We sell building toys online, and parents keep asking for one that drives. I want a buildable wheeled monster robot kit: a child of eight puts it together from studded pieces, then steers it from a phone over Bluetooth. It needs eyes, jaws you can pose by hand, and one more thing that moves under power. It has to work with the bricks they own: 8 mm grid, studs 4.9 across and 1.7 high, plates 3.2 and bricks 9.6 high, 4.9 pin holes, cross axles 4.8 nominal with 1.8 ribs, module 1 gears. Use our stock two-pin leads, 2.54 mm pitch.

I'd like at least 0.4 m/s on a hard floor. Make it 3.7 V, about 1.5 W in play, 0.4 hours to a charge, charged by micro-USB. Older kids should be able to power their own things from it with crocodile clips, or by putting two of whatever holds the battery side by side. Built, it goes back in its box, 170 x 90 x 65 mm inside, and weighs no more than 150 g. It gets dropped by couriers and leaned on by children, say 20 N. Most of our returns are burnt-out motors because someone held a wheel, so that must not kill it, and one dead part shouldn't bring the whole kit back. Toy safety rules apply: no child gets at the battery or anything harmful if swallowed.

We plan 30,000 a year at about $60 in the shop, so aim for $18 to make. The maker is a toy moulder with a small electronics line. Their moulds take two side slides at most, and they can't cut gears.

## Design

The grid is given, so I start from what it leaves open: where the weight sits, how the wheels get their speed, and how a geared motor fits inside a brick.

**Wheels, weight and a light nose**

Steering by phone needs either a steered axle or two wheels driven at different speeds. A steered axle adds a linkage that a child must build square. Two driven wheels need only a second motor. The third point of contact could be a castor or a lowered jaw. A castor adds moving parts. A jaw is there anyway, but 20 N on the head would turn its arm with some 450 N mm, and the pivot pin's friction ribs, which only hold a pose, would let it fold. So a fixed foot carries the nose: a 4 x 4 plate under the lower chassis plate, as wide as the head and reaching as far forward, with a rounded toe that slides on the floor. The robot stands level. The foot costs a mould, and it stops the jaws 28 degrees below level.

Pressed on the head's front edge, 20 N acts 0.9 mm ahead of the toe's line of contact, or 18 N mm, and the robot's weight holds against it with 0.113 x 9.81 x 43 = 48 N mm. Head and foot stand 8 mm out past the plates, so each is levered with 160 N mm against three rows of four studs. That pulls each stud of the last row with 160 x 20 / (4 x (4² + 12² + 20²)) = 1.4 N, and more at a corner. Should only half the foot's width bend, its walls see about 31 MPa, and ABS yields near 40.

The chassis is two 8 x 4 plates with two side bricks between them, 16 mm deep in all. On the deck stand the battery cube, two drive motors across the chassis and a tail motor along it. They fill its whole length: the cube ends at x = -24 where the first drive motor begins, and the tail motor sits on the last row of studs only. A small plate over the top ties the three motors together.

This packing has a price. I estimate the centre of mass at 3.7 mm ahead of the wheel axle and 25.9 mm above the floor. The nose therefore lifts at 9.81 x 3.7 / 25.9 = 1.4 m/s². Moving the wheels back one hole would help, but the drive motors must move with them, and that pushes the tail motor off the deck. For now I keep the layout, and the controller is to ramp each output over a second, about 0.5 m/s²; that firmware isn't written yet. That leaves room for an upward slope of 5 degrees, no more.

**Speed from one kind of motor**

Small 3.7 V motors turn at about 10,200 rpm. A 64 to 1 reducer gives 159 rpm, and a 30.4 mm tyre straight on that would run at 0.25 m/s, too slow. A faster reducer for the wheels would mean a second kind of motor brick and more moulds, which works against the $18. So all three bricks are alike, and each wheel gets a 24-tooth gear driving a 12-tooth pinion. The motor axis lies 8 mm along and 16.2 mm above the wheel axle, 18.07 mm apart, and the pair wants 18.0. The wheel now turns at 319 rpm, or 0.51 m/s.

At the 150 g limit, with 5 % rolling resistance, the robot needs 0.15 x 9.81 x 0.05 = 0.07 N. The toe bears 0.15 x 9.81 x 3.7 / 47 = 0.12 N and, at a friction of 0.3, adds 0.03 N. Rated motor torque of 0.22 mN m gives 0.22 x 64 x 0.85³ = 8.6 mN m at the hub. Halved by the step-up and at 65 % efficiency, that is 2.8 mN m a wheel, or 2 x 2.8 / 15.2 = 0.37 N at the floor. That is ample, and the load costs only about 9 % of the speed.

Each wheel overhangs on a cross axle in one hole of its side brick. With 20 N pressed down at one edge of the deck, above the axles, the nearer wheel takes 20 x (33 + 16) / 66 = 15 N, 17.9 mm out from the edge of the hole. On a section modulus of about 6.8 mm³ that is about 40 MPa, below acetal's yield of some 65. Acetal also runs dry in ABS.

**64 to 1 inside a brick**

The motor brick is 31.8 x 15.8 x 19.2 mm. A spur train would put the output off the motor's line and need shafts and bearings of its own. A planetary set stays in line. Two stages of 8 to 1 would need an 84-tooth ring, 25 mm across at module 0.3, wider than the brick. Three stages of 4 to 1 need 36 teeth and a ring 13.2 mm outside, and each stage is 2.6 mm long.

The maker can't cut gears, so every tooth is moulded, the fine ones here in wire-eroded forms. Planets are acetal; suns and ring are nylon, because unlike plastics wear each other less. Only the output hub and its planets run acetal on acetal, greased and below 500 rpm; their wear is to be tested. The ring gear is one moulding with jaws that grip the motor, teeth for all three stages, and a 7.8 mm long nose that is the output bearing. One core forms all of its inside, so it is concentric without fitting. At stall the hub carries 27 mN m, or 27 / (3 x 3.6) = 2.5 N on each planet pin. Acting 0.9 mm from the root of a 1.2 mm pin, that is 13 MPa.

A held wheel draws 3.7 / (7.4 + 2.4) = 0.38 A. A resettable fuse in each brick holds 0.16 A and should trip at a stall, so the motor cools instead of burning. The shells are clear polycarbonate, welded, and parted at the motor axis so that the three lead ports need no slide.

The tail is three of the same 24-tooth gears on the same long axle, plugged into the rear motor.

**The cube: cell, radio and loose wires**

Two AAA cells are 44.5 mm long and would not fit a 31.8 mm cube. A 180 mAh lithium cell does. It holds 0.67 Wh, which is 0.44 h at 1.5 W. All three motors stalled draw 1.1 A, below the 1.5 A at which the board's fuse trips and the 1.8 A the cell can give.

The cover is ABS with two slides, one for the USB window and one for the switch. The base is polycarbonate and is welded on, so the cell is shut in. The magnets sit at corner openings that only the soldered contacts close. Two nickel-plated brass posts take crocodile clips. Each has a collar with 0.1 mm of room in its hole in the cover, so the cover soon bears a sideways tug and spares the solder. Below them, bent brass contacts with magnets behind them join a second cube.

The leads arch over the deck from the cube to the motors, and none crosses a moving joint.

**Fits that a child's hand can manage**

Tubes and thin ribs grip studs by 0.02 mm. Hubs pinch only two ribs of a cross axle and leave the other two free, so that they spring. Gear and pinion are also slit. The nylon gear's hole opens by up to 0.04 mm in room air, so it is moulded 0.09 mm tight. These faces need moulds held to 0.01 mm, the hardest thing I ask of the moulder.

To save moulds, both chassis plates are one piece, the white and yellow plates are one piece, and one gear serves five times.

**Order of building**

At the factory the ring stands on its nose and takes hub, planets and carriers from above; the motor, pressed into the jaws, shuts them in. The cube is built upside down in its cover and tested before the base goes on. The child builds foot, chassis and side axles, then deck, gears, wheels, jaws and tail, and plugs in the leads last. A dead motor brick, lead or cube is replaced whole; none can be opened.

**Check against the brief**

- Box of 170 x 90 x 65: met in the driving pose, at about 150 x 80 x 55 mm over axle ends, jaws and leads. A jaw turned down to its stop lifts the nose by 5 degrees, and the height to about 56 mm.
- 150 g: met by estimate, 113 g.
- 0.4 m/s: met by calculation, about 0.46 m/s loaded at 3.7 V.
- 0.4 h: met on paper at 1.5 W, with 0.44 h from a new cell at its full rated capacity; an aged cell is to be tested. With all three motors at rated load the draw is 0.47 A, or 1.7 W (1.2 W without the tail), and it lasts 0.38 h.
- 3.7 V and micro-USB: met. At 0.1 A a charge takes about two hours.
- 20 N: by calculation the foot carries it at the edges of the head, and the axles bear it over the wheels. The holes the axles run in, the tail motor's hold on the deck, and the stud grip of head and foot, which both stand 8 mm out past the plates, are to be tested. Leaned on at the tail motor's rear edge, the robot rocks back onto the last gear, where 20 x 48 / 79 = 12 N bends the tail's axle, 32 mm out from the hub, to about 56 MPa. Yield is near, so the hub's socket must be worked out too.
- Held wheel: a stall draws over twice what the fuse holds; its tripping, also on a low cell, and repeated stalls are to be tested. The fuse isn't drawn yet.
- Existing bricks and leads: met by size; grip to be tested over the mould tolerance and in damp air, and with children of eight: an axle should need 4 to 19 N.
- Eyes, jaws and a powered tail: provided; how well the jaws hold a pose is to be tested.
- Steering by phone: the radio on the controller board isn't drawn; to be tested.
- Clips and second cube: provided; contact to be tested.
- Courier drops and toy safety, above all the welds over cell and magnets, and the contacts: to be tested. The magnets must first get a moulded wall in front of them.
- Two slides and no cut gears: met.
- $18: not costed; bought parts and 26 moulded shapes must be priced at 30,000 kits a year. The three identical motor bricks, the shared pieces and the moulded teeth serve it.

The weak spot remains the light nose. A sudden start, or a modest upward slope, rocks the robot onto its tail. That stays open: chassis plates and side bricks must grow by one stud, so that wheels and motors can move back a hole.

design.py (build123d, millimetres) builds the pieces and their assembly, and ends with product, the parts list, where each made piece names the folder of its shop programs. Its other words: bodies: what moves as one, the first standing still; joins: how the copies of a body hold; joints: a tree, each at 0 in the pose drawn; stops: copies that meet at the end of a range; couples: gears, screws, belts and cables; rolls: how it runs on the floor; cables: drawn only; order: each copy with the way it comes from, and how far; show: about six seconds of the product at work; along: threaded on before the wire is fixed; yearly: how many are made in a year; spec: the ratings, loads, sizes and flows of such a product; drives: what moves each axis. Part 1 of 2:

FILE: design.py
"""Wheeled monster robot: a studded chassis, a Bluetooth battery cube and three planetary gearmotor bricks."""
import math

from build123d import *


# ---- Building system: standard studs, pin holes and cross axles
PITCH = 8
GAP = 0.1  # each face stands back from the grid
PLATE_H = 3.2
BRICK_H = 9.6
STUD_D = 4.9
STUD_H = 1.7
STUD_EDGE = 0.2
STUD_GRIP = 0.02  # on the diameter; gripping faces and fine gears are moulded to 0.01 either way
CLUTCH_D = STUD_D - STUD_GRIP  # the room that ribs and tubes leave for a stud
CLUTCH_H = 2
CLUTCH_RIB = 0.6
WALL = 1.2
ROOF = 1.2
TUBE_D = PITCH * math.sqrt(2) - CLUTCH_D
TUBE_BORE = 4.4
UNDER_PIN_D = PITCH - CLUTCH_D
DIMPLE_D = 2.6  # cores a stud from below
STUD_BORE = 3  # 3.2 leaves too thin a wall
HOLE_D = 4.9
HOLE_Z = 5.8
COUNTERBORE_D = 6.2
COUNTERBORE_H = 0.8
AXLE_D = 4.75
AXLE_RIB = 1.8
AXLE_GRIP = 0.04  # across the two ribs that a hub pinches
TIP_PLAY = 0.1  # across the ribs that it leaves free
FLANK_PLAY = 0.04
SLIT_W = 1
GRIP = 0.08  # of the pivot pins' ribs and the plugs' contacts
DRAFT = 0.5
SLOPE = math.tan(math.radians(DRAFT))
LEAD_IN = 0.3
DIRECTOR = (0.5, 0.3)  # width and height of the ridge that an ultrasonic weld melts

# ---- Chassis: x forward from the front end of the side bricks, z up from their underside
CHASSIS_STUDS = (8, 4)
SMALL_STUDS = (4, 2)
FOOT_STUDS = (4, 4)
FOOT_TOE = (2, 0.8)  # thickness and rounding of the edge that slides on the floor
CHASSIS_X = -32
SIDE_Y = 12
HOLE_WALL = 0.95
DECK_Z = BRICK_H + PLATE_H
FRONT_PLATE_X = -16
TOP_PLATE_X = -48
WHEEL_X = -40
PIVOT_X = -8
CUBE_X = -8
RIGHT_MOTOR_X = -32
LEFT_MOTOR_X = -48
TAIL_MOTOR_X = -72
OUTBOARD_Y = 20  # mid-plane of the gears and arms
HUB_W = 7.7

# ---- Gears, axles and wheels
PRESSURE_ANGLE = 20
MODULE = 1
BACKLASH = 0.15
GEAR_TEETH = 24
GEAR_D = 25.7
GEAR_FACE = 3.8
GEAR_RECESS_D = 19.4
GEAR_WEB = 1.2
GEAR_BOSS_D = 6.6
GEAR_HUB_D = 7.4
GEAR_SLIT = 15
GEAR_GRIP = 0.09  # as moulded, dry; the nylon's hole opens by up to 0.04 in room air
GEAR_ANGLE = 23
PINION_TEETH = 12
PINION_D = 14
PINION_BEVEL = 1.9
PINION_SLIT = 8.2
PINION_GRIP = 0.03
SHORT_AXLE = 14
LONG_AXLE = 39.8
AXLE_END = 0.7
BUSH_D = 7.4
BUSH_W = 3.9
BUSH_WAIST_D = 6.4
BUSH_FLANGE = 1
INNER_BUSH_Y = 6
OUTER_BUSH_Y = 35.5
WHEEL_Y = 33
RIM_D = 18
RIM_W = 14
RIM_WALL = 1.4
RIM_RIDGE_D = 19.6
RIM_HUB = (-8.8, 0.5)  # from the wheel's mid-plane
RIM_GRIP = 2.5  # at the hub's free end, where it springs
RIM_SPOKES = 6
RIM_SPOKE_T = 1.05
RIM_SPOKE_H = (2, 1.5)  # behind and before the web
TYRE_D = 30.4
TYRE_SHOULDER = 1.5
TYRE_SIDE = 2.4
TYRE_RING = (23.4, 0.4, 0.2)  # diameter, width and depth of the line round the side wall
TYRE_ROOM_D = 24.8
TYRE_STRETCH = 0.4
NOTCHES = 18
NOTCH_W = 2
NOTCH_DEPTH = 1.1
NOTCH_SIDE = 2.3
TREAD_BAND = 1.6
DRUM_X = -109.5
DRUM_GEARS = 3
DRUM_ANGLE = -15

# ---- Arms and eyes
BEAM_HOLES = 5
BEAM_W = 7.4
BEAM_T = 7.8
BEAM_EDGE = 0.2
BEAM_POCKET = (5.2, 1, 3.2)  # length, waist, depth
RIGHT_ARM_ANGLE = -15
LEFT_ARM_ANGLE = 15
ARM_UP = 28  # the tooth tile meets the cube
ARM_DOWN = -28.3  # the tooth tile meets the foot
PIN_D = 4.7
PIN_BORE = 3.1
PIN_COLLAR_D = 5.9
PIN_LIP_D = 4.8  # each lip is an arc that fits the hole, set off toward its tongue
PIN_LIP_OFFSET = 0.35
PIN_LIP = 0.8
PIN_SLOT_W = 1.2
PIN_SLOT_L = 6.4  # a tongue gives 0.3 and strains 2 % as its lip passes a hole
PIN_RIB = (0.9, 2.5)  # width, and start from the collar's middle
TOOTH_BASE = (6.6, 6.2)
TOOTH_TIP = (1.4, 1.2)
TOOTH_H = 5
EYE_D = 10.2
EYE_Z = 3.8
EYE_X = 12
EYE_BORE = 5.3  # three ribs in it grip the stud

# ---- Battery cube: origin in the middle of its underside
CUBE_W = 4 * PITCH - 2 * GAP
CUBE_H = 2 * BRICK_H
CUBE_R = 3.9
COVER_WALL = 1.3
CORNER = 12  # posts, contacts and corner studs
LEDGE_Z = 13.9
LEDGE_W = 9
LEDGE_R = 5
LEDGE_BLEND = 0.6
BASE_WEB = 1.2
OUTPUT_X = -11.6
OUTPUT_PITCH = 3.7
OUTPUT_SLOT = (5.4, 2.8)
BOARD_W = 28.4
BOARD_T = 1
BOARD_Z = 6.9
BOARD_TOP = BOARD_Z + BOARD_T
BOARD_PEG_D = 1.5
BOARD_PEGS = [(CORNER - 1, side * (CORNER + 0.4)) for side in (-1, 1)]
BOARD_PILLARS = [(-6.8, -12), (-6.8, 12), (OUTPUT_X, -7), (OUTPUT_X, 7)]
BOARD_RIB_Y = 6
PILLAR_D = 2.6
LIP_H = 1.2
USB_Z = 9.2
USB_WINDOW = (8, 3)
USB_EDGE = 3.75  # micro-USB B socket Wuerth 629105150521: from its origin to the board's edge, its mouth and its back
USB_MOUTH = 4.35
USB_BACK = 2.25
USB_Y = USB_EDGE - BOARD_W / 2  # the mouth lies 1.1 inside the cover's face, and a plug's moulding stops 1.3 short of it
USB_CHANNEL = 0.4  # in the wall, for the socket as the cover goes on
USB_LEGS = [(-3.725, 1.85, 1.4), (3.725, 1.85, 1.4), (-3.875, -1.95, 1.2), (3.875, -1.95, 1.2)]  # x, y and hole of a micro-USB B socket
USB_PEGS = [(-2.5, 0.8, 0.8), (2.5, 0.8, 0.8)]
CHARGE_LIGHT = (6.8, 9.6)
STATUS_X = -6.7
LIGHT_D = 1.6
SWITCH_X = 10.1
SWITCH_Z = 9.9
SWITCH_WINDOW = (7, 3.8)
SWITCH_SCOOP = (10.6, 7.2, 0.8)
SWITCH_BODY = (4.5, 10.6, 4)
SWITCH_LEVER = (2, 1.5, 1.5)
SWITCH_CAP = (3.3, 2.8, 3)  # reaches through the window to the face of the cube
CAP_GRIP = 0.09  # on four crush ribs, which hold any lever within its 0.05 either way
CAP_PLAY = 0.06  # beside the ribs
CAP_RIB = 0.3
CAP_GROOVE = (0.6, 0.3)  # for a finger nail
SWITCH_STEP = 2
SWITCH_PINS = [-3, -1, 1, 3]  # the slider joins two neighbours in each position
SWITCH_LEGS = [-5.1, 5.1]
CELL = (18, 26.5, 5)
CELL_X = 4
CELL_END = 3.5
TAPE_T = 0.3
CELL_SOCKET = (4.3, 5.4, 1.4)  # JST ACH, three poles, under the board
CELL_SOCKET_AT = (7.4, -9)
CELL_PLUG = (3.4, 4.2, 1.1)
CELL_POLE = 1.2
CELL_NOTCH = (2.2, 3.6, 0.5)  # depth, width and corners, in the board's front edge, for the cell's lead
POST_D = 4.3
POST_HEAD_D = 4.8
POST_HEAD_H = 2
POST_NECK = (3.9, 0.6)
POST_COLLAR = (LEDGE_Z - BOARD_TOP, ROOF, 0.2)  # top above the board, height and lead-in; as wide as the head, flush with the ledge
POST_TAIL_D = 2.4
MAGNET = (5, 3)  # the right one north up, the left one north down: two cubes draw together with 0.5 N a contact
MAGNET_XY = 12.7
MAGNET_Z = 2.8
CONTACT_T = 0.3
CONTACT_H = 2.7
CONTACT_R = 4.05  # stands 0.15 proud of the case, so that the metal of two cubes meets first, also on the stud grid
CONTACT_REACH = 2.5  # from the post's axis to each turned-in end
CONTACT_LEG = (0.8, 0.6)  # width, and place from the post's axis

# ---- Pin headers and plugs, 2.54 mm pitch
POLE = 2.54
HEADER_PIN = 0.64
HEADER_HOLE = 1
HEADER_OUT = 6
PORT_BACK = 0.5
PORT_BAR = 2
PORT_OUT = 4.3
PLUG = (5, 2.5, 14)
LEAD_D = 1.3
WIRE_D = 0.6
WIRE_BEND = 2
TWIST_R = 0.85

# ---- Motor brick: origin in the middle of its underside, output toward +x
MOTOR_L = 4 * PITCH - 2 * GAP
MOTOR_W = 2 * PITCH - 2 * GAP
MOTOR_H = 2 * BRICK_H
AXIS_Z = 9.2
SHELL_WALL = 1.2
SHELL_ROOF = 1
SHELL_CLUTCH_H = 1.8
SHELL_FLOOR_Z = SHELL_CLUTCH_H + SHELL_ROOF
RIB_T = 1.15
RIB_GAP = 9.4  # between the upper ribs, for the port board
FINE_MODULE = 0.3
FINE_BACKLASH = 0.08
SUN_TEETH = 12
PLANET_TEETH = 12
RING_TEETH = SUN_TEETH + 2 * PLANET_TEETH
STAGES = 3
PLANETS = 3
STAGE_RATIO = 1 + RING_TEETH / SUN_TEETH
ORBIT = FINE_MODULE * (SUN_TEETH + PLANET_TEETH) / 2
PLANET_W = 1.6
TOOTH_LEAD_IN = 0.2
GATE_DISH = (2.5, 0.15)  # floor and depth, in the planets' faces
PLANET_BORE = 1.3
PLANET_PIN_D = 1.2
END_PLAY = 0.1
CARRIER_D = 9.6
CARRIER_T = 0.8
STAGE_L = PLANET_W + CARRIER_T + 2 * END_PLAY
SPIGOT_L = 0.7
RING_D = 13.2
RING_H = 2 * (AXIS_Z - SHELL_FLOOR_Z)
RING_TIP_D = FINE_MODULE * (RING_TEETH - 1.2)
RING_ROOT_D = FINE_MODULE * (RING_TEETH + 2.5)
RING_WALL = 0.8  # flange, front wall and ribs
JAW = (2.5, 9, 0.08)  # length, width, and grip at the root, of the two jaws that hold the can
NOSE_D = 9.4
NOSE_RIBS = 12
JOURNAL_D = 7  # at the mouth; journal and bore have the same draft
JOURNAL_PLAY = 0.12
SOCKET_X = 10.1  # where an axle bottoms
SOCKET_GRIP = 0.02
WASHER = (5.3, 10, 1)
CAN = (12, 10, 12)  # size N10: diameter, across the flats, length
CAN_X = -0.9
CAN_BOSS = (5, 0.7)
HUB_X = CAN_X + WASHER[2] + STAGES * STAGE_L - CARRIER_T
NOSE_X = HUB_X + CARRIER_T + END_PLAY
OUTPUT_END = MOTOR_L / 2 - GAP
SHAFT_D = 1
SHAFT_FLAT = 0.8  # across the flat that drives the pinion
SHAFT_GRIP = 0.01
CRADLE_PLAY = 0.05
TERMINAL_Y = 3.4
TERMINAL_L = 1.5
CAN_RIB_X = -9
RING_RIB_X = 7
STOP_Y = 4.9  # ribs behind the can
STOP_LEAD_IN = 0.6
PORT_BOARD = (-9.5, 9, 9, 0.8)  # from x, to x, width, thickness
PORT_BOARD_Z = 17
PORTS = [(-7.2, 0, 180), (-3.8, 0.9, 90), (-3.8, -0.9, -90)]  # x, y and heading of rear, left and right port
PORT_WINDOW = (5.5, 14.3, 17.15)  # width, sill, lintel
TONGUE_PAD = (0.6, 4.6)  # depth and width, behind each tongue
PORT_PEGS = [(2.6, 0), (6.6, 0)]
STAKE_D = BOARD_PEG_D - GAP
STAKE_HEAD = (2.6, 0.6)
PORT_PADS = [(-8.3, side * TERMINAL_Y) for side in (-1, 1)]
WIRE_HOLE = 0.7

ON_FLOOR = (Align.CENTER, Align.CENTER, Align.MIN)


def level(z):
    return Plane.XY.offset(z)


def facing_down(z):
    return Plane(origin=(0, 0, z), x_dir=(1, 0, 0), z_dir=(0, 0, -1))


def span(studs):
    return studs * PITCH - 2 * GAP


def grid(nx, ny):
    return [((i - (nx - 1) / 2) * PITCH, (j - (ny - 1) / 2) * PITCH) for i in range(nx) for j in range(ny)]


def stud():
    with BuildPart() as part:
        Cylinder(STUD_D / 2, STUD_H, align=ON_FLOOR)
        fillet(part.edges().sort_by(Axis.Z)[-1], STUD_EDGE)
    return part.part


def clutch_room(nx, ny, depth, corner=0):
    """The room under a studded piece: its tubes and the thin ribs on its walls grip the studs below."""
    with BuildPart() as room:
        with BuildSketch() as outline:
            Rectangle(span(nx) - 2 * WALL, span(ny) - 2 * WALL)
            if corner:
                fillet(outline.vertices(), corner)
            with Locations(*[(x, side * (ny * PITCH + CLUTCH_D) / 2) for x, _ in grid(nx, 1) for side in (-1, 1)]):
                Rectangle(CLUTCH_RIB, PITCH, mode=Mode.SUBTRACT)
            with Locations(*[(side * (nx * PITCH + CLUTCH_D) / 2, y) for _, y in grid(1, ny) for side in (-1, 1)]):
                Rectangle(PITCH, CLUTCH_RIB, mode=Mode.SUBTRACT)
            if ny > 1:
                with Locations(*grid(nx - 1, ny - 1)):
                    Circle(TUBE_D / 2, mode=Mode.SUBTRACT)
                    Circle(TUBE_BORE / 2)
            else:
                with Locations(*grid(nx - 1, 1)):
                    Circle(UNDER_PIN_D / 2, mode=Mode.SUBTRACT)
        extrude(amount=depth)
    return room.part


def cross(d, rib):
    with BuildSketch() as section:
        Rectangle(d + 1, rib)
        Rectangle(rib, d + 1)
        fillet(section.vertices().sort_by_distance((0, 0, 0))[:4], 0.3)
        Circle(d / 2, mode=Mode.INTERSECT)
    return section.sketch


def axle_hole(z0, z1, pinch=AXLE_GRIP, slit=0, grip=None, blind=False):
    """Takes a standard cross axle and drives it by the flanks of its ribs. It pinches only the two ribs along y, over the length grip from z0, and leaves the other
    two free, so that the hub springs; a slit along x parts a stout hub into two springy halves. An axle slides in with 4 to 19 N. The mouths are dished to lead it in."""
    with BuildPart() as hole:
        with BuildSketch(level(z0)):
            add(cross(AXLE_D - pinch, AXLE_RIB + FLANK_PLAY))
            with BuildSketch(mode=Mode.PRIVATE) as free_ribs:
                Circle((AXLE_D + TIP_PLAY) / 2)
                Rectangle(PITCH, AXLE_RIB + FLANK_PLAY, mode=Mode.INTERSECT)
            add(free_ribs.sketch)
            if slit:
                SlotOverall(slit, SLIT_W)
        extrude(amount=z1 - z0)
        if grip:
            extrude(level(z0 + grip) * cross(AXLE_D + TIP_PLAY, AXLE_RIB + FLANK_PLAY), amount=z1 - z0 - grip, taper=-DRAFT)
        for mouth in [facing_down(z1)] + ([] if blind else [level(z0)]):
            with Locations(mouth):
                Cone(AXLE_RIB, AXLE_RIB - 2 * LEAD_IN, LEAD_IN, align=ON_FLOOR)
    return hole.part


def director(length):
    """An energy director along x, as moulded."""
    with BuildPart() as ridge:
        with BuildSketch(Plane.YZ):
            Polygon((-DIRECTOR[0] / 2, 0), (DIRECTOR[0] / 2, 0), (0, DIRECTOR[1]), align=None)
        extrude(amount=length / 2, both=True)
    return ridge.part


def involute_wheel(module, teeth, tip_d, root_d, backlash, root_fillet=0.25):
    """Involute teeth, the first one centred on +x."""
    pitch_r, angle = module * teeth / 2, math.radians(PRESSURE_ANGLE)
    base_r = pitch_r * math.cos(angle)
    half = (math.pi * module - backlash) / (4 * pitch_r) + math.tan(angle) - angle
    first, last = (math.sqrt(max((d / 2 / base_r) ** 2 - 1, 0)) for d in (root_d, tip_d))
    rolls = [first + (last - first) * k for k in (0, 0.45, 0.65, 0.85, 1)]
    flank = [Vector(base_r * math.hypot(1, t), 0).rotate(Axis.Z, math.degrees(half - t + math.atan(t))) for t in rolls]
    other = [Vector(p.X, -p.Y) for p in flank]
    with BuildSketch() as tooth:
        with BuildLine():
            Spline(*flank)
            ThreePointArc(flank[-1], (tip_d / 2, 0), other[-1])
            Spline(*other)
            Polyline(other[0], other[0] * 0.7, flank[0] * 0.7, flank[0])
        make_face()
    with BuildSketch() as wheel:
        Circle(root_d / 2, mode=Mode.ADD)
        with PolarLocations(0, teeth):
            add(tooth.sketch)
        if root_fillet:
            fillet([v for v in wheel.vertices() if abs(math.hypot(v.X, v.Y) - root_d / 2) < 1e-4], root_fillet * module)
    return wheel.sketch


# ---- Chassis


def plate(nx, ny):
    with BuildPart() as part:
        with BuildSketch():
            Rectangle(span(nx), span(ny))
        extrude(amount=PLATE_H, taper=DRAFT)
        add(clutch_room(nx, ny, CLUTCH_H), mode=Mode.SUBTRACT)
        with Locations(level(PLATE_H)), Locations(*grid(nx, ny)):
            add(stud())
        with Locations(level(CLUTCH_H)), Locations(*grid(nx, ny)):
            Cone(DIMPLE_D / 2, DIMPLE_D / 2 - 0.2, STUD_H, align=ON_FLOOR, mode=Mode.SUBTRACT)
    return part.part


def make_chassis_plate():
    return plate(*CHASSIS_STUDS)


def make_small_plate():
    return plate(*SMALL_STUDS)


def make_foot():
    """A plate under the nose, whose thick front edge reaches down to the floor as a rounded toe."""
    length, width = (span(n) - GAP for n in FOOT_STUDS)
    with BuildPart() as foot:
        add(plate(*FOOT_STUDS))
        with BuildSketch(facing_down(CLUTCH_H)), Locations((length / 2, 0)):
            Rectangle(FOOT_TOE[0], width, align=(Align.MAX, Align.CENTER))
        extrude(amount=CLUTCH_H + TYRE_D / 2 - HOLE_Z - 2 * PLATE_H, taper=DRAFT)
        fillet(foot.edges().group_by(Axis.Z)[0], FOOT_TOE[1])
    return foot.part


def make_side_brick():
    studs = CHASSIS_STUDS[0]
    holes, boss_r = [x for x, _ in grid(studs - 1, 1)], HOLE_D / 2 + HOLE_WALL
    with BuildPart() as room:
        with BuildSketch(level(CLUTCH_H)):
            Rectangle((studs - 1) * PITCH + CLUTCH_D, CLUTCH_D)
        extrude(amount=BRICK_H - ROOF - CLUTCH_H, taper=DRAFT)
        with BuildSketch(Plane.XZ):  # a sleeve round each hole, hung from the roof
            with Locations(*[(x, HOLE_Z) for x in holes]):
                Circle(boss_r)
                Polygon((-boss_r, 0), (boss_r, 0), (boss_r + 0.1, BRICK_H - HOLE_Z), (-boss_r - 0.1, BRICK_H - HOLE_Z), align=None)
        extrude(amount=PITCH, both=True, mode=Mode.SUBTRACT)
        with Locations(*[(x, 0, CLUTCH_H) for x in holes]):
            Cylinder(UNDER_PIN_D / 2, HOLE_Z - CLUTCH_H, align=ON_FLOOR, mode=Mode.SUBTRACT)
        add(clutch_room(studs, 1, CLUTCH_H))
        with Locations(*[(x, 0) for x in holes]):
            Cylinder(UNDER_PIN_D / 2 - HOLE_WALL, CLUTCH_H, align=ON_FLOOR)
    with BuildPart() as brick:
        with BuildSketch():
            Rectangle(span(studs), span(1))
        extrude(amount=BRICK_H, taper=DRAFT)
        add(room.part, mode=Mode.SUBTRACT)
        with Locations(level(BRICK_H)), Locations(*grid(studs, 1)):
            add(stud())
            Cylinder(STUD_BORE / 2, STUD_H, align=ON_FLOOR, mode=Mode.SUBTRACT)
        with Locations(*[Location((x, side * span(1) / 2, HOLE_Z), (-90 * side, 0, 0)) for x in holes for side in (-1, 1)]):
            CounterBoreHole(HOLE_D / 2, COUNTERBORE_D / 2, COUNTERBORE_H, span(1) / 2)
    return brick.part


# ---- Gears, axles and wheels


def make_gear():
    bosses = grid(2, 2)
    with BuildPart() as gear:
        extrude(involute_wheel(MODULE, GEAR_TEETH, GEAR_D, MODULE * (GEAR_TEETH - 2.5), BACKLASH), amount=GEAR_FACE / 2, both=True)
        for side in (level(GEAR_WEB / 2), facing_down(-GEAR_WEB / 2)):
            with Locations(side):
                Cone(GEAR_RECESS_D / 2 - 0.1, GEAR_RECESS_D / 2 + 0.1, GEAR_FACE - GEAR_WEB, align=ON_FLOOR, mode=Mode.SUBTRACT)
                Cone(GEAR_HUB_D / 2, GEAR_HUB_D / 2 - 0.05, (HUB_W - GEAR_WEB) / 2, align=ON_FLOOR)
                with Locations(*bosses):
                    Cone(GEAR_BOSS_D / 2 + 0.05, GEAR_BOSS_D / 2, (HUB_W - GEAR_WEB) / 2, align=ON_FLOOR)
        with Locations(*bosses):
            Hole(HOLE_D / 2)
        add(axle_hole(-HUB_W / 2, HUB_W / 2, GEAR_GRIP, GEAR_SLIT), mode=Mode.SUBTRACT)
    return gear.part


def make_pinion():  # a double-bevel gear
    root_r, tip_r, half = MODULE * (PINION_TEETH - 2.5) / 2, PINION_D / 2, HUB_W / 2
    with BuildPart() as pinion:
        extrude(involute_wheel(MODULE, PINION_TEETH, PINION_D, 2 * root_r, BACKLASH), amount=half, both=True)
        with BuildSketch(Plane.XZ):
            Polygon((tip_r + 0.1, half - PINION_BEVEL - 0.1), (tip_r + 0.1, half), (tip_r - PINION_BEVEL, half), align=None)
            mirror(about=Plane.XZ)
        revolve(axis=Axis.Z, mode=Mode.SUBTRACT)
        add(axle_hole(-half, half, PINION_GRIP, PINION_SLIT), mode=Mode.SUBTRACT)
    return pinion.part


def axle(length):
    with BuildPart() as part:
        Cylinder(AXLE_D / 2, length, align=ON_FLOOR)
        fillet(part.edges().filter_by(GeomType.CIRCLE), AXLE_END)
        extrude(cross(PITCH, AXLE_RIB), amount=length, mode=Mode.INTERSECT)
    return part.part


def make_short_axle():
    return axle(SHORT_AXLE)


def make_long_axle():
    return axle(LONG_AXLE)


def make_bush():
    r, half = BUSH_D / 2, BUSH_W / 2
    with BuildPart() as bush:
        with BuildSketch(Plane.XZ):
            with BuildLine():
                Polyline((r, half - BUSH_FLANGE), (r, half), (0, half), (0, -half), (r, -half), (r, BUSH_FLANGE - half))
                ThreePointArc((r, BUSH_FLANGE - half), (BUSH_WAIST_D / 2, 0), (r, half - BUSH_FLANGE))
            make_face()
        revolve(axis=Axis.Z)
        add(axle_hole(-half, half), mode=Mode.SUBTRACT)
    return bush.part


def make_rim():
    r, half, ridge, (foot, face) = RIM_D / 2, RIM_W / 2, RIM_W / 2 - TYRE_SIDE, RIM_HUB
    bore, web, lean = r - RIM_WALL, face - RIM_WALL, 0.1
    with BuildPart() as rim:
        with BuildSketch(Plane.XZ):
            Polygon((0, foot), (BUSH_D / 2, foot), (BUSH_D / 2 + lean, web), (bore - lean, web), (bore, -half), (r, -half), (r, -ridge),
                    (RIM_RIDGE_D / 2 - lean, -ridge), (RIM_RIDGE_D / 2, face), (RIM_RIDGE_D / 2 - lean, ridge), (r, ridge), (r, half),
                    (bore, half), (bore - lean, face), (0, face), align=None)
        revolve(axis=Axis.Z)
        for side, inner, height in zip((facing_down(web), level(face)), (BUSH_D / 2 - LEAD_IN, BUSH_D / 2 + LEAD_IN), RIM_SPOKE_H):
            with BuildSketch(side), PolarLocations(inner, RIM_SPOKES):
                Rectangle(bore + LEAD_IN - inner, RIM_SPOKE_T, align=(Align.MIN, Align.CENTER))
            extrude(amount=height, taper=DRAFT)
        add(axle_hole(foot, face, grip=RIM_GRIP), mode=Mode.SUBTRACT)
    return rim.part


def make_tyre():
    r, half, bead = TYRE_D / 2, RIM_W / 2, RIM_D / 2 - TYRE_STRETCH / 2
    with BuildPart() as tyre:
        with BuildSketch(Plane.XZ) as section:
            with Locations((bead, 0)):
                Rectangle(r - bead, RIM_W, align=(Align.MIN, Align.CENTER))
            fillet(section.vertices().group_by(Axis.X)[-1], TYRE_SHOULDER)
            RectangleRounded(TYRE_ROOM_D, RIM_W - 2 * TYRE_SIDE, TYRE_SHOULDER, mode=Mode.SUBTRACT)
            with Locations((TYRE_RING[0] / 2, -half), (TYRE_RING[0] / 2, half)):
                Rectangle(TYRE_RING[1], 2 * TYRE_RING[2], mode=Mode.SUBTRACT)
        revolve(axis=Axis.Z)
        with BuildPart(mode=Mode.PRIVATE) as notch:  # runs over the shoulder into the side wall
            with BuildSketch(Plane.XZ):
                with BuildLine():
                    floor, run_out = r - NOTCH_DEPTH, NOTCH_SIDE - NOTCH_DEPTH
                    Polyline((r - NOTCH_SIDE, half), (r + 1, half), (r + 1, TREAD_BAND / 2), (floor, TREAD_BAND / 2), (floor, half - 2 * run_out))
                    TangentArc((floor, half - 2 * run_out), (r - NOTCH_SIDE, half), tangent=(0, 1))
                make_face()
            extrude(amount=NOTCH_W / 2, both=True)
        for side, stagger in ((level(0), 0), (facing_down(0), 180 / NOTCHES)):
            with Locations(side), PolarLocations(0, NOTCHES, stagger):
                add(notch.part, mode=Mode.SUBTRACT)
    return tyre.part


# ---- Arms and eyes


def make_beam():
    length, holes, half = (BEAM_HOLES - 1) * PITCH, [(k * PITCH, 0) for k in range(BEAM_HOLES)], BEAM_T / 2
    with BuildSketch(facing_down(half)) as pockets:  # waisted, between the holes
        with Locations((length / 2, 0)):
            Rectangle(length, BEAM_POCKET[0])
        with Locations(*holes):
            Circle((PITCH - BEAM_POCKET[1]) / 2, mode=Mode.SUBTRACT)
        fillet(pockets.vertices(), 0.25)
    with BuildPart() as hole:
        with BuildSketch(Plane.XZ):
            floor = half - COUNTERBORE_H
            Polygon((0, 0), (HOLE_D / 2, 0), (HOLE_D / 2 + 0.03, floor), (COUNTERBORE_D / 2 - 0.1, floor), (COUNTERBORE_D / 2, half), (0, half), align=None)
        revolve(axis=Axis.Z)
    with BuildPart() as beam:
        with BuildSketch():
            with Locations((length / 2, 0)):
                SlotCenterToCenter(length, BEAM_W)
        extrude(amount=half, taper=DRAFT)
        fillet(beam.edges().group_by(Axis.Z)[-1], BEAM_EDGE)
        extrude(pockets.sketch, amount=BEAM_POCKET[2], taper=2 * DRAFT, mode=Mode.SUBTRACT)
        with Locations(*holes):
            add(hole.part, mode=Mode.SUBTRACT)
        mirror(about=Plane.XY)
    return beam.part


def pin_end(ribbed=False):
    """Half of a standard snap pin, from the face of the piece that it enters: collar, shank and two tongues whose lips are ramped both ways, to go in and come out by hand."""
    length, r, rise = PITCH - GAP, PIN_LIP_D / 2, PIN_LIP_OFFSET + GAP
    crest = length - PIN_LIP + PIN_LIP_OFFSET
    with BuildPart() as lip:
        with BuildSketch(Plane.XZ):
            Polygon((0, crest - rise), (r - rise, crest - rise), (r, crest), (r - rise + GAP / 2, length), (0, length), align=None)
        revolve(axis=Axis.Z)
    with BuildPart() as end:
        Cylinder(PIN_D / 2, crest, align=ON_FLOOR)
        with Locations((0, -PIN_LIP_OFFSET), (0, PIN_LIP_OFFSET)):
            add(lip.part)
        Cylinder(PIN_COLLAR_D / 2, COUNTERBORE_H, align=ON_FLOOR)
        if ribbed:
            with BuildSketch(level(PIN_RIB[1])):  # a friction rib on each tongue, out where it springs
                Rectangle(PIN_RIB[0], PITCH)
                Circle((HOLE_D + GRIP) / 2, mode=Mode.INTERSECT)
            extrude(amount=crest - PIN_RIB[1])
        with BuildSketch(Plane.YZ):
            with Locations((0, length)):
                SlotOverall(2 * PIN_SLOT_L, PIN_SLOT_W, rotation=90)
        extrude(amount=PIN_D, both=True, mode=Mode.SUBTRACT)
    return end.part


def pin_bore(z0, z1):
    with BuildPart() as bore:
        with Locations(level(z0)):
            Cone(PIN_BORE / 2 - (z1 - z0) * SLOPE, PIN_BORE / 2, z1 - z0, align=ON_FLOOR)
    return bore.part


def make_pivot_pin():
    with BuildPart() as pin:
        add(pin_end(ribbed=True))
        add(pin_bore(0, PITCH), mode=Mode.SUBTRACT)
        mirror(about=Plane.XY)
    return pin.part


def make_stud_pin():
    with BuildPart() as pin:
        add(pin_end())
        with Locations(facing_down(0)):
            add(stud())
        add(pin_bore(-STUD_H, PITCH), mode=Mode.SUBTRACT)
    return pin.part


def make_tooth_tile():
    with BuildPart() as tile:
        with BuildSketch():
            Rectangle(span(2), span(1))
        extrude(amount=PLATE_H, taper=DRAFT)
        add(clutch_room(2, 1, CLUTCH_H), mode=Mode.SUBTRACT)
        for place in grid(2, 1):
            for z, size in ((PLATE_H, TOOTH_BASE), (PLATE_H + TOOTH_H, TOOTH_TIP)):
                with BuildSketch(level(z)), Locations(place):
                    RectangleRounded(*size, 0.35 * size[1])
            loft()
        fillet(tile.edges().group_by(Axis.Z)[-1], 0.35)
        with Locations(level(CLUTCH_H)), Locations(*grid(2, 1)):  # cores the teeth
            Cone(2, 0.6, TOOTH_H - 0.6, align=ON_FLOOR, mode=Mode.SUBTRACT)
    return tile.part


def make_eye():
    with BuildPart() as eye:
        with Locations((0, 0, EYE_Z)):
            Sphere(EYE_D / 2)
        split(bisect_by=Plane.XY)
        with BuildSketch(Plane.XZ) as socket:
            Polygon((0, 0), (EYE_BORE / 2, 0), (EYE_BORE / 2, CLUTCH_H), (CLUTCH_D / 2, CLUTCH_H), (CLUTCH_D / 2 - 0.1, EYE_Z + 2.8), (0, EYE_Z + 2.8), align=None)
            fillet(socket.vertices().group_by(Axis.Y)[-1].sort_by(Axis.X)[-1], 1.5)
        revolve(axis=Axis.Z, mode=Mode.SUBTRACT)
        with BuildSketch():
            with PolarLocations(EYE_BORE / 2, 3):
                Rectangle(CLUTCH_RIB, CLUTCH_RIB)
            Circle(CLUTCH_D / 2, mode=Mode.SUBTRACT)
        extrude(amount=CLUTCH_H)
    return eye.part


# ---- Battery cube

POSTS = [(-CORNER, side * CORNER) for side in (-1, 1)]
MAGNETS = [(-MAGNET_XY, side * MAGNET_XY) for side in (-1, 1)]
OUTPUTS = [(OUTPUT_X, k * OUTPUT_PITCH) for k in (-1, 0, 1)]
CUBE_STUDS = [p for p in grid(4, 4) if p[0] > -CORNER]
CONTACT_LEGS = [(-CORNER + a, side * (CORNER - b)) for side in (-1, 1) for a, b in ((CONTACT_REACH - CONTACT_T / 2, -CONTACT_LEG[1]), (-CONTACT_LEG[1], CONTACT_REACH - CONTACT_T / 2))]


def ledges(more):
    """The two rear corners that are cut down for the posts."""
    with BuildSketch() as corners:
        with Locations(*[(-CUBE_W / 2, side * CUBE_W / 2) for side in (-1, 1)]):
            RectangleRounded(2 * (LEDGE_W + more), 2 * (LEDGE_W + more), LEDGE_R + more)
    return corners.sketch


def contact_gaps(z, height):
    """Room for the corner contacts in the cover's skirt and the base's lip."""
    size = 2 * (CUBE_W / 2 - CORNER + CONTACT_REACH + 0.15)
    with BuildPart() as gaps:
        with BuildSketch(level(z)), Locations(*[(-CUBE_W / 2, side * CUBE_W / 2) for side in (-1, 1)]):
            Rectangle(size, size)
        extrude(amount=height, taper=DRAFT)
    return gaps.part


def usb_outline(width, height):
    with BuildSketch() as outline:
        Rectangle(width, height)
        chamfer(outline.vertices().group_by(Axis.Y)[0], 0.4 * height)
        fillet(outline.vertices(), 0.15 * height)
    return outline.sketch


def cover_side_openings():
    with BuildPart() as openings:
        with BuildSketch(Plane.XZ.offset(CUBE_W / 2)):
            with Locations((0, USB_Z)):
                add(usb_outline(*USB_WINDOW))
            with Locations(CHARGE_LIGHT):
                Circle(LIGHT_D / 2)
        extrude(amount=-COVER_WALL - 0.2)
    return openings.part


def cover_front_opening():
    with BuildPart() as opening:
        for depth, size in ((0, SWITCH_SCOOP[:2]), (SWITCH_SCOOP[2], SWITCH_WINDOW)):
            with BuildSketch(Plane.YZ.offset(CUBE_W / 2 - depth)), Locations((0, SWITCH_Z)):
                RectangleRounded(*size, 0.4)
        loft(ruled=True)
        extrude(opening.faces().sort_by(Axis.X)[0], amount=COVER_WALL - SWITCH_SCOOP[2] + 0.2)
    return opening.part


def cover_top_openings():
    with BuildPart() as openings:
        with BuildSketch(facing_down(CUBE_H)), Locations(*OUTPUTS):
            Rectangle(*OUTPUT_SLOT)
        extrude(amount=CUBE_H - LEDGE_Z + ROOF, taper=DRAFT)
        with Locations(facing_down(CUBE_H)), Locations((STATUS_X, 0)):
            Cylinder((LIGHT_D + GAP) / 2, ROOF, align=ON_FLOOR)
        with Locations(facing_down(LEDGE_Z)), Locations(*POSTS):
            Cylinder(POST_HEAD_D / 2 + GAP, ROOF, align=ON_FLOOR)
    return openings.part


def make_cube_cover():
    inner, ceiling, soffit = CUBE_W - 2 * COVER_WALL, CUBE_H - ROOF, LEDGE_Z - ROOF
    with BuildPart() as room:
        with BuildSketch(level(PLATE_H)):
            RectangleRounded(inner, inner, CUBE_R - COVER_WALL)
        extrude(amount=ceiling - PLATE_H, taper=DRAFT)
        extrude(facing_down(ceiling) * ledges(ROOF), amount=ceiling - soffit, taper=DRAFT, mode=Mode.SUBTRACT)
        with BuildSketch(facing_down(ceiling)), Locations((-CUBE_W / 2, 0)):  # guides the plugs
            Rectangle(2 * (CUBE_W / 2 + OUTPUT_X + OUTPUT_SLOT[0] / 2 + 1), CUBE_W / 2)
        extrude(amount=ceiling - soffit, taper=DRAFT, mode=Mode.SUBTRACT)
        with BuildSketch(facing_down(ceiling)):  # ribs that hold the board down
            with Locations(*[(inner / 2, side * BOARD_RIB_Y) for side in (-1, 1)]):
                Rectangle(2.1, 1.1)
            with Locations(*[(BOARD_PILLARS[0][0], side * inner / 2) for side in (-1, 1)]):
                Rectangle(1.1, 3)
        extrude(amount=ceiling - BOARD_TOP, taper=DRAFT, mode=Mode.SUBTRACT)
        with BuildSketch(level(PLATE_H)), Locations((0, -inner / 2)):
            Rectangle(USB_WINDOW[0] + 2 * LEAD_IN, 2 * USB_CHANNEL)
        extrude(amount=USB_Z + USB_WINDOW[1] / 2 + LEAD_IN - PLATE_H, taper=DRAFT)
        with Locations(level(ceiling)), Locations(*CUBE_STUDS):
            Cone(DIMPLE_D / 2, DIMPLE_D / 2 - 0.2, STUD_H, align=ON_FLOOR)
    with BuildPart() as cover:
        with BuildSketch(level(PLATE_H)):
            RectangleRounded(CUBE_W, CUBE_W, CUBE_R)
        extrude(amount=CUBE_H - PLATE_H, taper=DRAFT)
        extrude(facing_down(CUBE_H) * ledges(0), amount=CUBE_H - LEDGE_Z, taper=DRAFT, mode=Mode.SUBTRACT)
        fillet([e for e in cover.edges() if abs(e.length - CUBE_H + LEDGE_Z) < GAP and e.center().Z > LEDGE_Z and max(-e.center().X, abs(e.center().Y)) > inner / 2], LEDGE_BLEND)
        fillet(cover.edges().group_by(Axis.Z)[-1], 0.4)
        with Locations(level(CUBE_H)), Locations(*CUBE_STUDS):
            add(stud())
        add(room.part, mode=Mode.SUBTRACT)
        add(contact_gaps(PLATE_H, CONTACT_H + GAP), mode=Mode.SUBTRACT)
        add([cover_top_openings(), cover_side_openings(), cover_front_opening()], mode=Mode.SUBTRACT)
    return cover.part


def make_cube_base():
    lip = CUBE_W - 2 * COVER_WALL - GAP
    with BuildPart() as base:
        with BuildSketch(facing_down(PLATE_H)):
            RectangleRounded(CUBE_W, CUBE_W, CUBE_R)
        extrude(amount=PLATE_H, taper=DRAFT)
        add(clutch_room(4, 4, SHELL_CLUTCH_H, corner=CLUTCH_D / 2 - GAP), mode=Mode.SUBTRACT)
        with BuildSketch(), PolarLocations(PITCH + TUBE_BORE / 2 + LEAD_IN, 4), Locations(*grid(1, 3)):  # webs from the outer tubes to the walls
            Rectangle(CUBE_W / 2 - PITCH - TUBE_BORE / 2 - 2 * LEAD_IN, BASE_WEB, align=(Align.MIN, Align.CENTER))
        extrude(amount=SHELL_CLUTCH_H)
        with BuildSketch(level(PLATE_H)):  # locates the cover
            RectangleRounded(lip, lip, CUBE_R - COVER_WALL)
            RectangleRounded(lip - 2 * SHELL_WALL, lip - 2 * SHELL_WALL, CUBE_R - COVER_WALL - SHELL_WALL, mode=Mode.SUBTRACT)
        extrude(amount=LIP_H)
        add(contact_gaps(PLATE_H, CONTACT_H), mode=Mode.SUBTRACT)
        with Locations(level(PLATE_H)), PolarLocations(CUBE_W / 2 - DIRECTOR[0], 4), Locations(Rot(0, 0, 90)):
            add(director(2 * (CORNER - CONTACT_REACH - LEAD_IN)))
        with Locations(level(PLATE_H)), Locations(*BOARD_PEGS, *BOARD_PILLARS):
            Cone(PILLAR_D / 2, PILLAR_D / 2 - 0.1, BOARD_Z - PLATE_H, align=ON_FLOOR)
        with Locations(level(BOARD_Z)), Locations(*BOARD_PEGS):
            Cylinder(BOARD_PEG_D / 2, BOARD_T + LEAD_IN, align=ON_FLOOR)
        chamfer(base.edges().group_by(Axis.Z)[-1], LEAD_IN)
        with Locations(level(MAGNET_Z)), Locations(*MAGNETS):
            Cylinder(MAGNET[0] / 2 + 0.05, PLATE_H, align=ON_FLOOR, mode=Mode.SUBTRACT)
    return base.part


def poles(x, y, heading=90):
    """Both poles of a header whose plug comes from that heading."""
    return [(x + k * math.sin(math.radians(heading)), y - k * math.cos(math.radians(heading))) for k in (-POLE / 2, POLE / 2)]


def make_controller_board():
    holes = [(*p, HEADER_HOLE) for place in OUTPUTS for p in poles(*place)]
    holes += [(*p, POST_TAIL_D + 0.1) for p in POSTS] + [(*p, HEADER_HOLE) for p in CONTACT_LEGS]
    holes += [(SWITCH_X, y, 0.9) for y in SWITCH_PINS] + [(SWITCH_X, y, 1.3) for y in SWITCH_LEGS]
    holes += [(x, USB_Y + y, d) for x, y, d in USB_LEGS + USB_PEGS] + [(*p, BOARD_PEG_D + 0.1) for p in BOARD_PEGS]
    with BuildPart() as board:
        with BuildSketch():
            RectangleRounded(BOARD_W, BOARD_W, BOARD_W / 2 - CORNER)
            for x, y, d in holes:
                with Locations((x, y)):
                    Circle(d / 2, mode=Mode.SUBTRACT)
            with Locations((BOARD_W / 2, CELL_SOCKET_AT[1])):
                RectangleRounded(2 * CELL_NOTCH[0], *CELL_NOTCH[1:], mode=Mode.SUBTRACT)
        extrude(amount=BOARD_T)
    return board.part


def make_post():
    top, tail = CUBE_H + STUD_H - BOARD_TOP, BOARD_TOP - MAGNET_Z - MAGNET[1] - GAP
    with BuildPart() as post:
        with BuildSketch(Plane.XZ) as section:
            Polygon((0, -tail), (POST_TAIL_D / 2, -tail), (POST_TAIL_D / 2, 0), (POST_D / 2, 0), (POST_D / 2, top - POST_HEAD_H),
                    (POST_HEAD_D / 2, top - POST_HEAD_H), (POST_HEAD_D / 2, top), (0, top), align=None)
            fillet([section.vertices().group_by(Axis.Y)[k].sort_by(Axis.X)[-1] for k in (0, 1, -1)], LEAD_IN)
            with Locations((POST_NECK[0] / 2, top - POST_HEAD_H)):  # takes the clip of a jumper lead
                Rectangle(1, POST_NECK[1], align=(Align.MIN, Align.MAX), mode=Mode.SUBTRACT)
            with Locations((0, POST_COLLAR[0])):  # fills the hole in the ledge, so that the cover bears a push from the side and spares the board
                Rectangle(POST_HEAD_D / 2, POST_COLLAR[1], align=(Align.MIN, Align.MAX))
            fillet(section.vertices().sort_by_distance((POST_HEAD_D / 2, POST_COLLAR[0], 0))[0], POST_COLLAR[2])
        revolve(axis=Axis.Z)
    return post.part


def make_corner_contact():
    """A band round the corner, about the post's axis; its turned-in ends rise into the board."""
    r, reach, t, (leg_w, leg_at) = CONTACT_R, CONTACT_REACH, CONTACT_T, CONTACT_LEG
    with BuildPart() as contact:
        with BuildSketch() as band:
            for inset, mode in ((0, Mode.ADD), (t, Mode.SUBTRACT)):
                with BuildSketch(mode=Mode.PRIVATE) as loop:
                    with Locations(((reach - r) / 2, (reach - r) / 2)):
                        Rectangle(reach + r - 2 * inset, reach + r - 2 * inset)
                    fillet(loop.vertices().sort_by_distance((-r, -r, 0))[0], r - inset)
                    fillet([loop.vertices().sort_by_distance(p)[0] for p in ((reach, -r, 0), (-r, reach, 0))], 2 * t - inset)
                add(loop.sketch, mode=mode)
            with Locations((leg_w / 2 - leg_at, leg_w / 2 - leg_at)):
                Rectangle(r, r, align=(Align.MIN, Align.MIN), mode=Mode.SUBTRACT)
        extrude(amount=CONTACT_H)
        with BuildSketch(level(CONTACT_H)):
            with Locations((reach - t / 2, -leg_at), Location((-leg_at, reach - t / 2), 90)):
                Rectangle(t, leg_w)
        extrude(amount=BOARD_TOP - PLATE_H - CONTACT_H - GAP)
    return contact.part


def make_magnet():
    with BuildPart() as magnet:
        Cylinder(MAGNET[0] / 2, MAGNET[1], align=ON_FLOOR)
        chamfer(magnet.edges().filter_by(GeomType.CIRCLE), 0.2)
    return magnet.part


def make_cell():
    width, length, thick = CELL
    with BuildPart() as cell:
        with Locations((0, -CELL_END / 2, 0)):
            Box(width, length - CELL_END, thick, align=(Align.CENTER, Align.CENTER, Align.MAX))
        fillet(cell.edges().filter_by(Axis.Y), 0.3 * thick)
        with Locations((0, (length - CELL_END) / 2, -0.7)):  # protection board under tape
            Box(width - 3, CELL_END, thick - 1.4, align=(Align.CENTER, Align.CENTER, Align.MAX))
    return cell.part


def make_cell_plug():
    length, width, height = CELL_PLUG
    with BuildPart() as plug:
        with BuildSketch(level(CELL_SOCKET[2] - height)):
            with Locations((CELL_SOCKET[0] / 2, 0)):
                Rectangle(length, width, align=(Align.MAX, Align.CENTER))
            with Locations((0, width / 2)):  # key
                Rectangle(1, 0.6)
        extrude(amount=height)
    return plug.part


def make_cell_socket():
    with BuildPart() as socket:
        Box(*CELL_SOCKET, align=ON_FLOOR)
        add(make_cell_plug(), mode=Mode.SUBTRACT)
    return socket.part


def make_cell_tape():
    with BuildPart() as tape:
        Box(CELL[0] - 4, CELL[1] - 2 * CELL_END, TAPE_T, align=ON_FLOOR)
    return tape.part


def make_light_pipe():
    with BuildPart() as pipe:
        Cylinder(LIGHT_D / 2, CUBE_H - BOARD_TOP - 1.3, align=(Align.CENTER, Align.CENTER, Align.MAX))
        with Locations(facing_down(-ROOF)):  # flange under the roof
            Cylinder(LIGHT_D / 2 + 0.3, 0.8, align=ON_FLOOR)
    return pipe.part


def make_usb_socket():  # micro-USB B receptacle
    mouth, z = Plane.XZ.offset(USB_MOUTH), USB_Z - BOARD_TOP
    with BuildPart() as socket:
        extrude(mouth * Pos(0, z) * usb_outline(7.5, 2 * z), amount=-USB_MOUTH - USB_BACK)
        extrude(mouth * Pos(0, z) * usb_outline(6.9, 1.85), amount=-3.6, mode=Mode.SUBTRACT)
        with BuildSketch(mouth.offset(-0.8)), Locations((0, z + 0.3)):
            Rectangle(5, 0.6)
        extrude(amount=-3)
        with Locations(*[(x, y, -BOARD_T) for x, y, _ in USB_LEGS]):
            Box(0.4, 0.8, BOARD_T + z + 0.4, align=ON_FLOOR)
    return socket.part


def make_switch_body():
    deep, long, high = SWITCH_BODY
    with BuildPart() as body:
        Box(deep, long, high, align=ON_FLOOR)
        with Locations((deep / 2, 0, high / 2)):
            Box(2, SWITCH_LEVER[1] + 2 * SWITCH_STEP, SWITCH_LEVER[2] + 0.2, mode=Mode.SUBTRACT)
        with Locations(*[(0, y, -BOARD_T - 1) for y in SWITCH_PINS]):
            Box(0.4, 0.6, BOARD_T + 1, align=ON_FLOOR)
        with Locations(*[(0, y, -BOARD_T - 1) for y in SWITCH_LEGS]):
            Box(1.1, 0.3, BOARD_T + 1, align=ON_FLOOR)
    return body.part


def make_switch_lever():
    with BuildPart() as lever:
        with Locations((SWITCH_BODY[0] / 2 - 0.95, 0, SWITCH_BODY[2] / 2)):
            Box(SWITCH_LEVER[0] + 0.95, *SWITCH_LEVER[1:], align=(Align.MIN, Align.CENTER, Align.CENTER))
    return lever.part


def make_switch_cap():
    """Pressed on the lever from outside, once the cube is closed; its outer face lies at z = 0."""
    length, width, height = SWITCH_CAP
    with BuildPart() as cap:
        with BuildSketch(level(-length)):
            Rectangle(width, height)
        extrude(amount=length, taper=DRAFT)
        fillet(cap.edges().group_by(Axis.Z)[1], LEAD_IN)
        with BuildSketch(Plane.XZ):
            Polygon((-CAP_GROOVE[0] / 2, 0), (0, -CAP_GROOVE[1]), (CAP_GROOVE[0] / 2, 0), align=None)
        extrude(amount=height, both=True, mode=Mode.SUBTRACT)
        with BuildSketch(level(-length)):
            Rectangle(SWITCH_LEVER[1] + CAP_PLAY, SWITCH_LEVER[2] + CAP_PLAY)
            with PolarLocations((SWITCH_LEVER[1] - CAP_GRIP) / 2, 4):
                Rectangle(CAP_RIB, CAP_RIB, align=(Align.MIN, Align.CENTER), mode=Mode.SUBTRACT)
        extrude(amount=length - CUBE_W / 2 + SWITCH_X + SWITCH_BODY[0] / 2 + SWITCH_LEVER[0], mode=Mode.SUBTRACT)
        with BuildSketch(level(-length)):  # leads the lever in, over the ribs
            Rectangle(SWITCH_LEVER[1] + LEAD_IN, SWITCH_LEVER[2] + LEAD_IN)
        extrude(amount=LEAD_IN, taper=45, mode=Mode.SUBTRACT)
    return cap.part


def make_output_pins():
    with BuildPart() as pins:
        with Locations(level(-BOARD_T - 1)), Locations(*poles(0, 0)):
            Box(HEADER_PIN, HEADER_PIN, BOARD_T + 1 + POLE + HEADER_OUT, align=ON_FLOOR)
    return pins.part


def make_output_bar():
    with BuildPart() as bar:
        Box(2 * POLE, POLE, POLE, align=ON_FLOOR)
        add(make_output_pins(), mode=Mode.SUBTRACT)
    return bar.part


def make_plug():
    with BuildPart() as plug:
        Box(*PLUG, align=ON_FLOOR)
        with Locations(*poles(0, 0)):
            Box(HEADER_PIN - GRIP, HEADER_PIN - GRIP, HEADER_OUT + 1, align=ON_FLOOR, mode=Mode.SUBTRACT)
            with Locations((0, 0, PLUG[2])):
                Box(1.8, 1.8, 2, mode=Mode.SUBTRACT)
    return plug.part


# ---- Motor brick

CAN_BACK = CAN_X - CAN[2]
MOTOR_AXIS = Location((0, 0, AXIS_Z), (0, 90, 0))


def can_outline(more=0):
    with BuildSketch() as outline:
        Circle(CAN[0] / 2 + more)
        Rectangle(CAN[1] + 2 * more, 2 * CAN[0], mode=Mode.INTERSECT)
    return outline.sketch


def shell(plane, height, depth, rib_gap):
    """Half of the clear case, from the parting at the axis. Each half cradles the gearmotor, and holds it between the front wall and two ramped stops behind the can."""
    floor = Plane(origin=plane.origin + plane.z_dir * depth, x_dir=plane.x_dir, z_dir=-plane.z_dir)
    across, stop_x = MOTOR_W - SHELL_WALL, CAN_BACK - CRADLE_PLAY
    with BuildPart() as room:
        with BuildSketch(plane):
            Rectangle(MOTOR_L - 2 * SHELL_WALL, MOTOR_W - 2 * SHELL_WALL)
        extrude(amount=depth, taper=DRAFT)
        with BuildSketch(floor):
            with Locations((CAN_RIB_X, 0), (RING_RIB_X, 0)):
                Rectangle(RIB_T, across)
            if rib_gap:
                Rectangle(MOTOR_L, rib_gap, mode=Mode.SUBTRACT)
            with Locations((stop_x, -STOP_Y), (stop_x, STOP_Y)):
                Rectangle(MOTOR_L / 2 + stop_x, RIB_T, align=(Align.MAX, Align.CENTER))
        extrude(amount=depth, taper=DRAFT, mode=Mode.SUBTRACT)
        with BuildSketch(Plane.XZ):
            ramp = AXIS_Z + 2 * STOP_LEAD_IN * plane.z_dir.Z
            Polygon((stop_x - STOP_LEAD_IN, AXIS_Z), (stop_x, AXIS_Z), (stop_x, ramp), align=None)
        extrude(amount=STOP_Y + RIB_T, both=True)
    with BuildPart() as half:
        with BuildSketch(plane):
            Rectangle(MOTOR_L, MOTOR_W)
        extrude(amount=height, taper=DRAFT)
        add(room.part, mode=Mode.SUBTRACT)
        extrude(MOTOR_AXIS * Pos(0, 0, CAN_BACK) * can_outline(CRADLE_PLAY), amount=CAN[2], mode=Mode.SUBTRACT)
        extrude(MOTOR_AXIS * Pos(0, 0, CAN_X) * ring_outline(CRADLE_PLAY), amount=NOSE_X + RING_WALL - CAN_X, taper=DRAFT, mode=Mode.SUBTRACT)
        with Locations(MOTOR_AXIS), Locations((0, 0, NOSE_X)):
            Cylinder(NOSE_D / 2 + CRADLE_PLAY, MOTOR_L / 2, align=ON_FLOOR, mode=Mode.SUBTRACT)
    return half.part

def port_openings():
    """Where each port's line crosses the wall."""
    return [Location((-(MOTOR_L - SHELL_WALL) / 2, 0) if heading == 180 else (x, math.copysign(MOTOR_W - SHELL_WALL, y) / 2), heading) for x, y, heading in PORTS]


def make_lower_shell():
    with BuildPart() as lower:
        add(shell(facing_down(AXIS_Z), AXIS_Z, AXIS_Z - SHELL_FLOOR_Z, 0))
        add(clutch_room(4, 2, SHELL_CLUTCH_H), mode=Mode.SUBTRACT)
        with BuildSketch(level(AXIS_Z)), Locations(*port_openings()):  # tongues close the ports from below and locate the upper shell
            Rectangle(SHELL_WALL, PORT_WINDOW[0] - GAP)
        extrude(amount=PORT_WINDOW[1] - AXIS_Z, taper=DRAFT)
        with BuildSketch(level(SHELL_FLOOR_Z)):  # pads bear the push of a plug that misses, and end short of the ring's jaws
            with Locations(*port_openings()), Locations((-SHELL_WALL / 2, 0)):
                Rectangle(2 * TONGUE_PAD[0], TONGUE_PAD[1])
            with Locations((CAN_X - JAW[0] - LEAD_IN, 0)):
                Rectangle(MOTOR_L, MOTOR_L, align=(Align.MIN, Align.CENTER), mode=Mode.SUBTRACT)
        extrude(amount=PORT_WINDOW[1] - SHELL_FLOOR_Z, taper=DRAFT)
        for end in (-1, 1):
            x0, x1 = PORTS[1][0] + end * (PORT_WINDOW[0] / 2 + LEAD_IN), end * (MOTOR_L - SHELL_WALL) / 2
            with Locations(*[((x0 + x1) / 2, side * (MOTOR_W - SHELL_WALL) / 2, AXIS_Z) for side in (-1, 1)]):
                add(director(abs(x1 - x0)))
    return lower.part


def port_notches():
    with BuildPart() as notches:
        with BuildSketch(level(AXIS_Z)), Locations(*port_openings()):
            Rectangle(SHELL_WALL + 1, PORT_WINDOW[0])
        extrude(amount=PORT_WINDOW[2] - AXIS_Z, taper=DRAFT)
    return notches.part


def make_upper_shell(staked=True):
    ceiling, board_top = MOTOR_H - SHELL_ROOF, PORT_BOARD_Z + PORT_BOARD[3]
    with BuildPart() as upper:
        add(shell(level(AXIS_Z), MOTOR_H - AXIS_Z, ceiling - AXIS_Z, RIB_GAP))
        add(port_notches(), mode=Mode.SUBTRACT)
        with Locations(level(MOTOR_H)), Locations(*grid(4, 2)):
            add(stud())
        with Locations(level(ceiling)), Locations(*grid(4, 2)):
            Cone(DIMPLE_D / 2, DIMPLE_D / 2 - 0.2, STUD_H, align=ON_FLOOR, mode=Mode.SUBTRACT)
        with Locations(facing_down(ceiling)), Locations(*PORT_PEGS):  # carry the port board
            Cylinder(PILLAR_D / 2, ceiling - board_top, align=ON_FLOOR)
            Cylinder(STAKE_D / 2, ceiling - PORT_BOARD_Z, align=ON_FLOOR)
        with Locations(facing_down(PORT_BOARD_Z)), Locations(*PORT_PEGS):
            if staked:
                Cylinder(STAKE_HEAD[0] / 2, STAKE_HEAD[1], align=ON_FLOOR)
            else:
                Cone(STAKE_D / 2, STAKE_D / 2 - GAP, STAKE_HEAD[1] * (STAKE_HEAD[0] / (STAKE_D - GAP)) ** 2, align=ON_FLOOR)
    return upper.part


def ring_outline(more=0):
    with BuildSketch() as outline:
        Circle(RING_D / 2 + more)
        Rectangle(RING_H, 2 * RING_D, mode=Mode.INTERSECT)
    return outline.sketch


def fine_wheel(teeth, z0, z1, both_ends=False):
    """A sun or planet whose teeth are bevelled at the upper end, or at both, to slide into mesh."""
    tip_r, root_r = FINE_MODULE * (teeth + 1.8) / 2, FINE_MODULE * (teeth - 2.4) / 2
    with BuildPart() as wheel:
        extrude(level(z0) * involute_wheel(FINE_MODULE, teeth, 2 * tip_r, 2 * root_r, FINE_BACKLASH), amount=z1 - z0)
        for end in [facing_down(z1)] + ([level(z0)] if both_ends else []):
            with BuildSketch(Plane(origin=end.origin, x_dir=end.x_dir, z_dir=-end.y_dir)):
                Polygon((tip_r - LEAD_IN, 0), (tip_r + LEAD_IN, 0), (tip_r + LEAD_IN, 2 * TOOTH_LEAD_IN), align=None)
            revolve(axis=Axis.Z, mode=Mode.SUBTRACT)
    return wheel.part


def make_ring_gear():
    """The gearbox in one piece, from the face of the can: two jaws that grip the can, the teeth of all three stages, and a ribbed nose that is the output bearing."""
    teeth_l, room_l, length, ribs_end = HUB_X - CAN_X, NOSE_X - CAN_X, OUTPUT_END - CAN_X, MOTOR_L / 2 - SHELL_WALL - GAP - CAN_X
    spaces = involute_wheel(FINE_MODULE, RING_TEETH, RING_ROOT_D, RING_TIP_D, -FINE_BACKLASH, 0)
    with BuildPart() as ring:
        extrude(ring_outline(), amount=room_l + RING_WALL, taper=DRAFT)
        with BuildSketch():  # the square flange keys it to the case
            RectangleRounded(RING_H, RING_D, 1.5)
        extrude(amount=RING_WALL, taper=DRAFT)
        with BuildSketch(facing_down(0)):
            Circle(RING_D / 2)
            Circle((CAN[0] - JAW[2]) / 2, mode=Mode.SUBTRACT)
            Rectangle(JAW[1], 2 * RING_D, mode=Mode.INTERSECT)
        extrude(amount=JAW[0], taper=DRAFT)
        Cone(NOSE_D / 2 + length * SLOPE, NOSE_D / 2, length, align=ON_FLOOR)
        with BuildSketch(level(room_l + RING_WALL)), PolarLocations(0, NOSE_RIBS, 180 / NOSE_RIBS):
            Rectangle(RING_H / 2 - 2 * GAP, RING_WALL, align=(Align.MIN, Align.CENTER))
        extrude(amount=ribs_end - room_l - RING_WALL, taper=DRAFT)
        with BuildSketch(Plane.XZ):  # the ribs' ends lead it into the case
            Polygon((RING_D / 2, ribs_end), (RING_D / 2 - 2 * STOP_LEAD_IN, ribs_end), (RING_D / 2, ribs_end - STOP_LEAD_IN), align=None)
        revolve(axis=Axis.Z, mode=Mode.SUBTRACT)
        extrude(Rot(0, 0, 180 / RING_TEETH) * spaces, amount=teeth_l, mode=Mode.SUBTRACT)
        with BuildSketch(Plane.XZ):  # room for the hub's flange, thrust shoulder and bore, each with its lead-in
            tip, bore, jaw = RING_TIP_D / 2, (JOURNAL_D + JOURNAL_PLAY) / 2, (CAN[0] - JAW[2]) / 2
            Polygon((0, -JAW[0]), (jaw + TOOTH_LEAD_IN, -JAW[0]), (jaw - GAP, 3 * LEAD_IN - JAW[0]), (tip + TOOTH_LEAD_IN, 0), (tip - GAP, 2 * LEAD_IN), (tip - GAP, teeth_l), (tip - 2 * GAP, room_l),
                    (bore + LEAD_IN, room_l), (bore + (length - room_l - TOOTH_LEAD_IN) * SLOPE, room_l + TOOTH_LEAD_IN), (bore, length), (0, length), align=None)
        revolve(axis=Axis.Z, mode=Mode.SUBTRACT)
    return ring.part


def make_thrust_washer():
    with BuildPart() as washer:
        Cylinder(WASHER[1] / 2, WASHER[2], align=ON_FLOOR)
        Hole(WASHER[0] / 2)
    return washer.part


def shaft_section(less=0):
    with BuildSketch() as section:
        Circle((SHAFT_D - less) / 2)
        with Locations((SHAFT_D / 2 - SHAFT_FLAT, 0)):
            Rectangle(SHAFT_D, SHAFT_D, align=(Align.MAX, Align.CENTER), mode=Mode.SUBTRACT)
    return section.sketch


def make_sun_pinion():
    with BuildPart() as sun:
        add(fine_wheel(SUN_TEETH, 0, PLANET_W))
        extrude(shaft_section(SHAFT_GRIP), amount=PLANET_W, mode=Mode.SUBTRACT)
    return sun.part


def make_planet():  # goes on its pin either way up
    with BuildPart() as planet:
        add(fine_wheel(PLANET_TEETH, 0, PLANET_W, both_ends=True))
        Hole(PLANET_BORE / 2)
        with Locations(level(0), facing_down(PLANET_W)):
            Cone(GATE_DISH[0] / 2 + LEAD_IN, GATE_DISH[0] / 2, GATE_DISH[1], align=ON_FLOOR, mode=Mode.SUBTRACT)
            Cone(PLANET_BORE / 2 + GATE_DISH[1] + GAP, PLANET_BORE / 2, GATE_DISH[1] + GAP, align=ON_FLOOR, mode=Mode.SUBTRACT)
    return planet.part
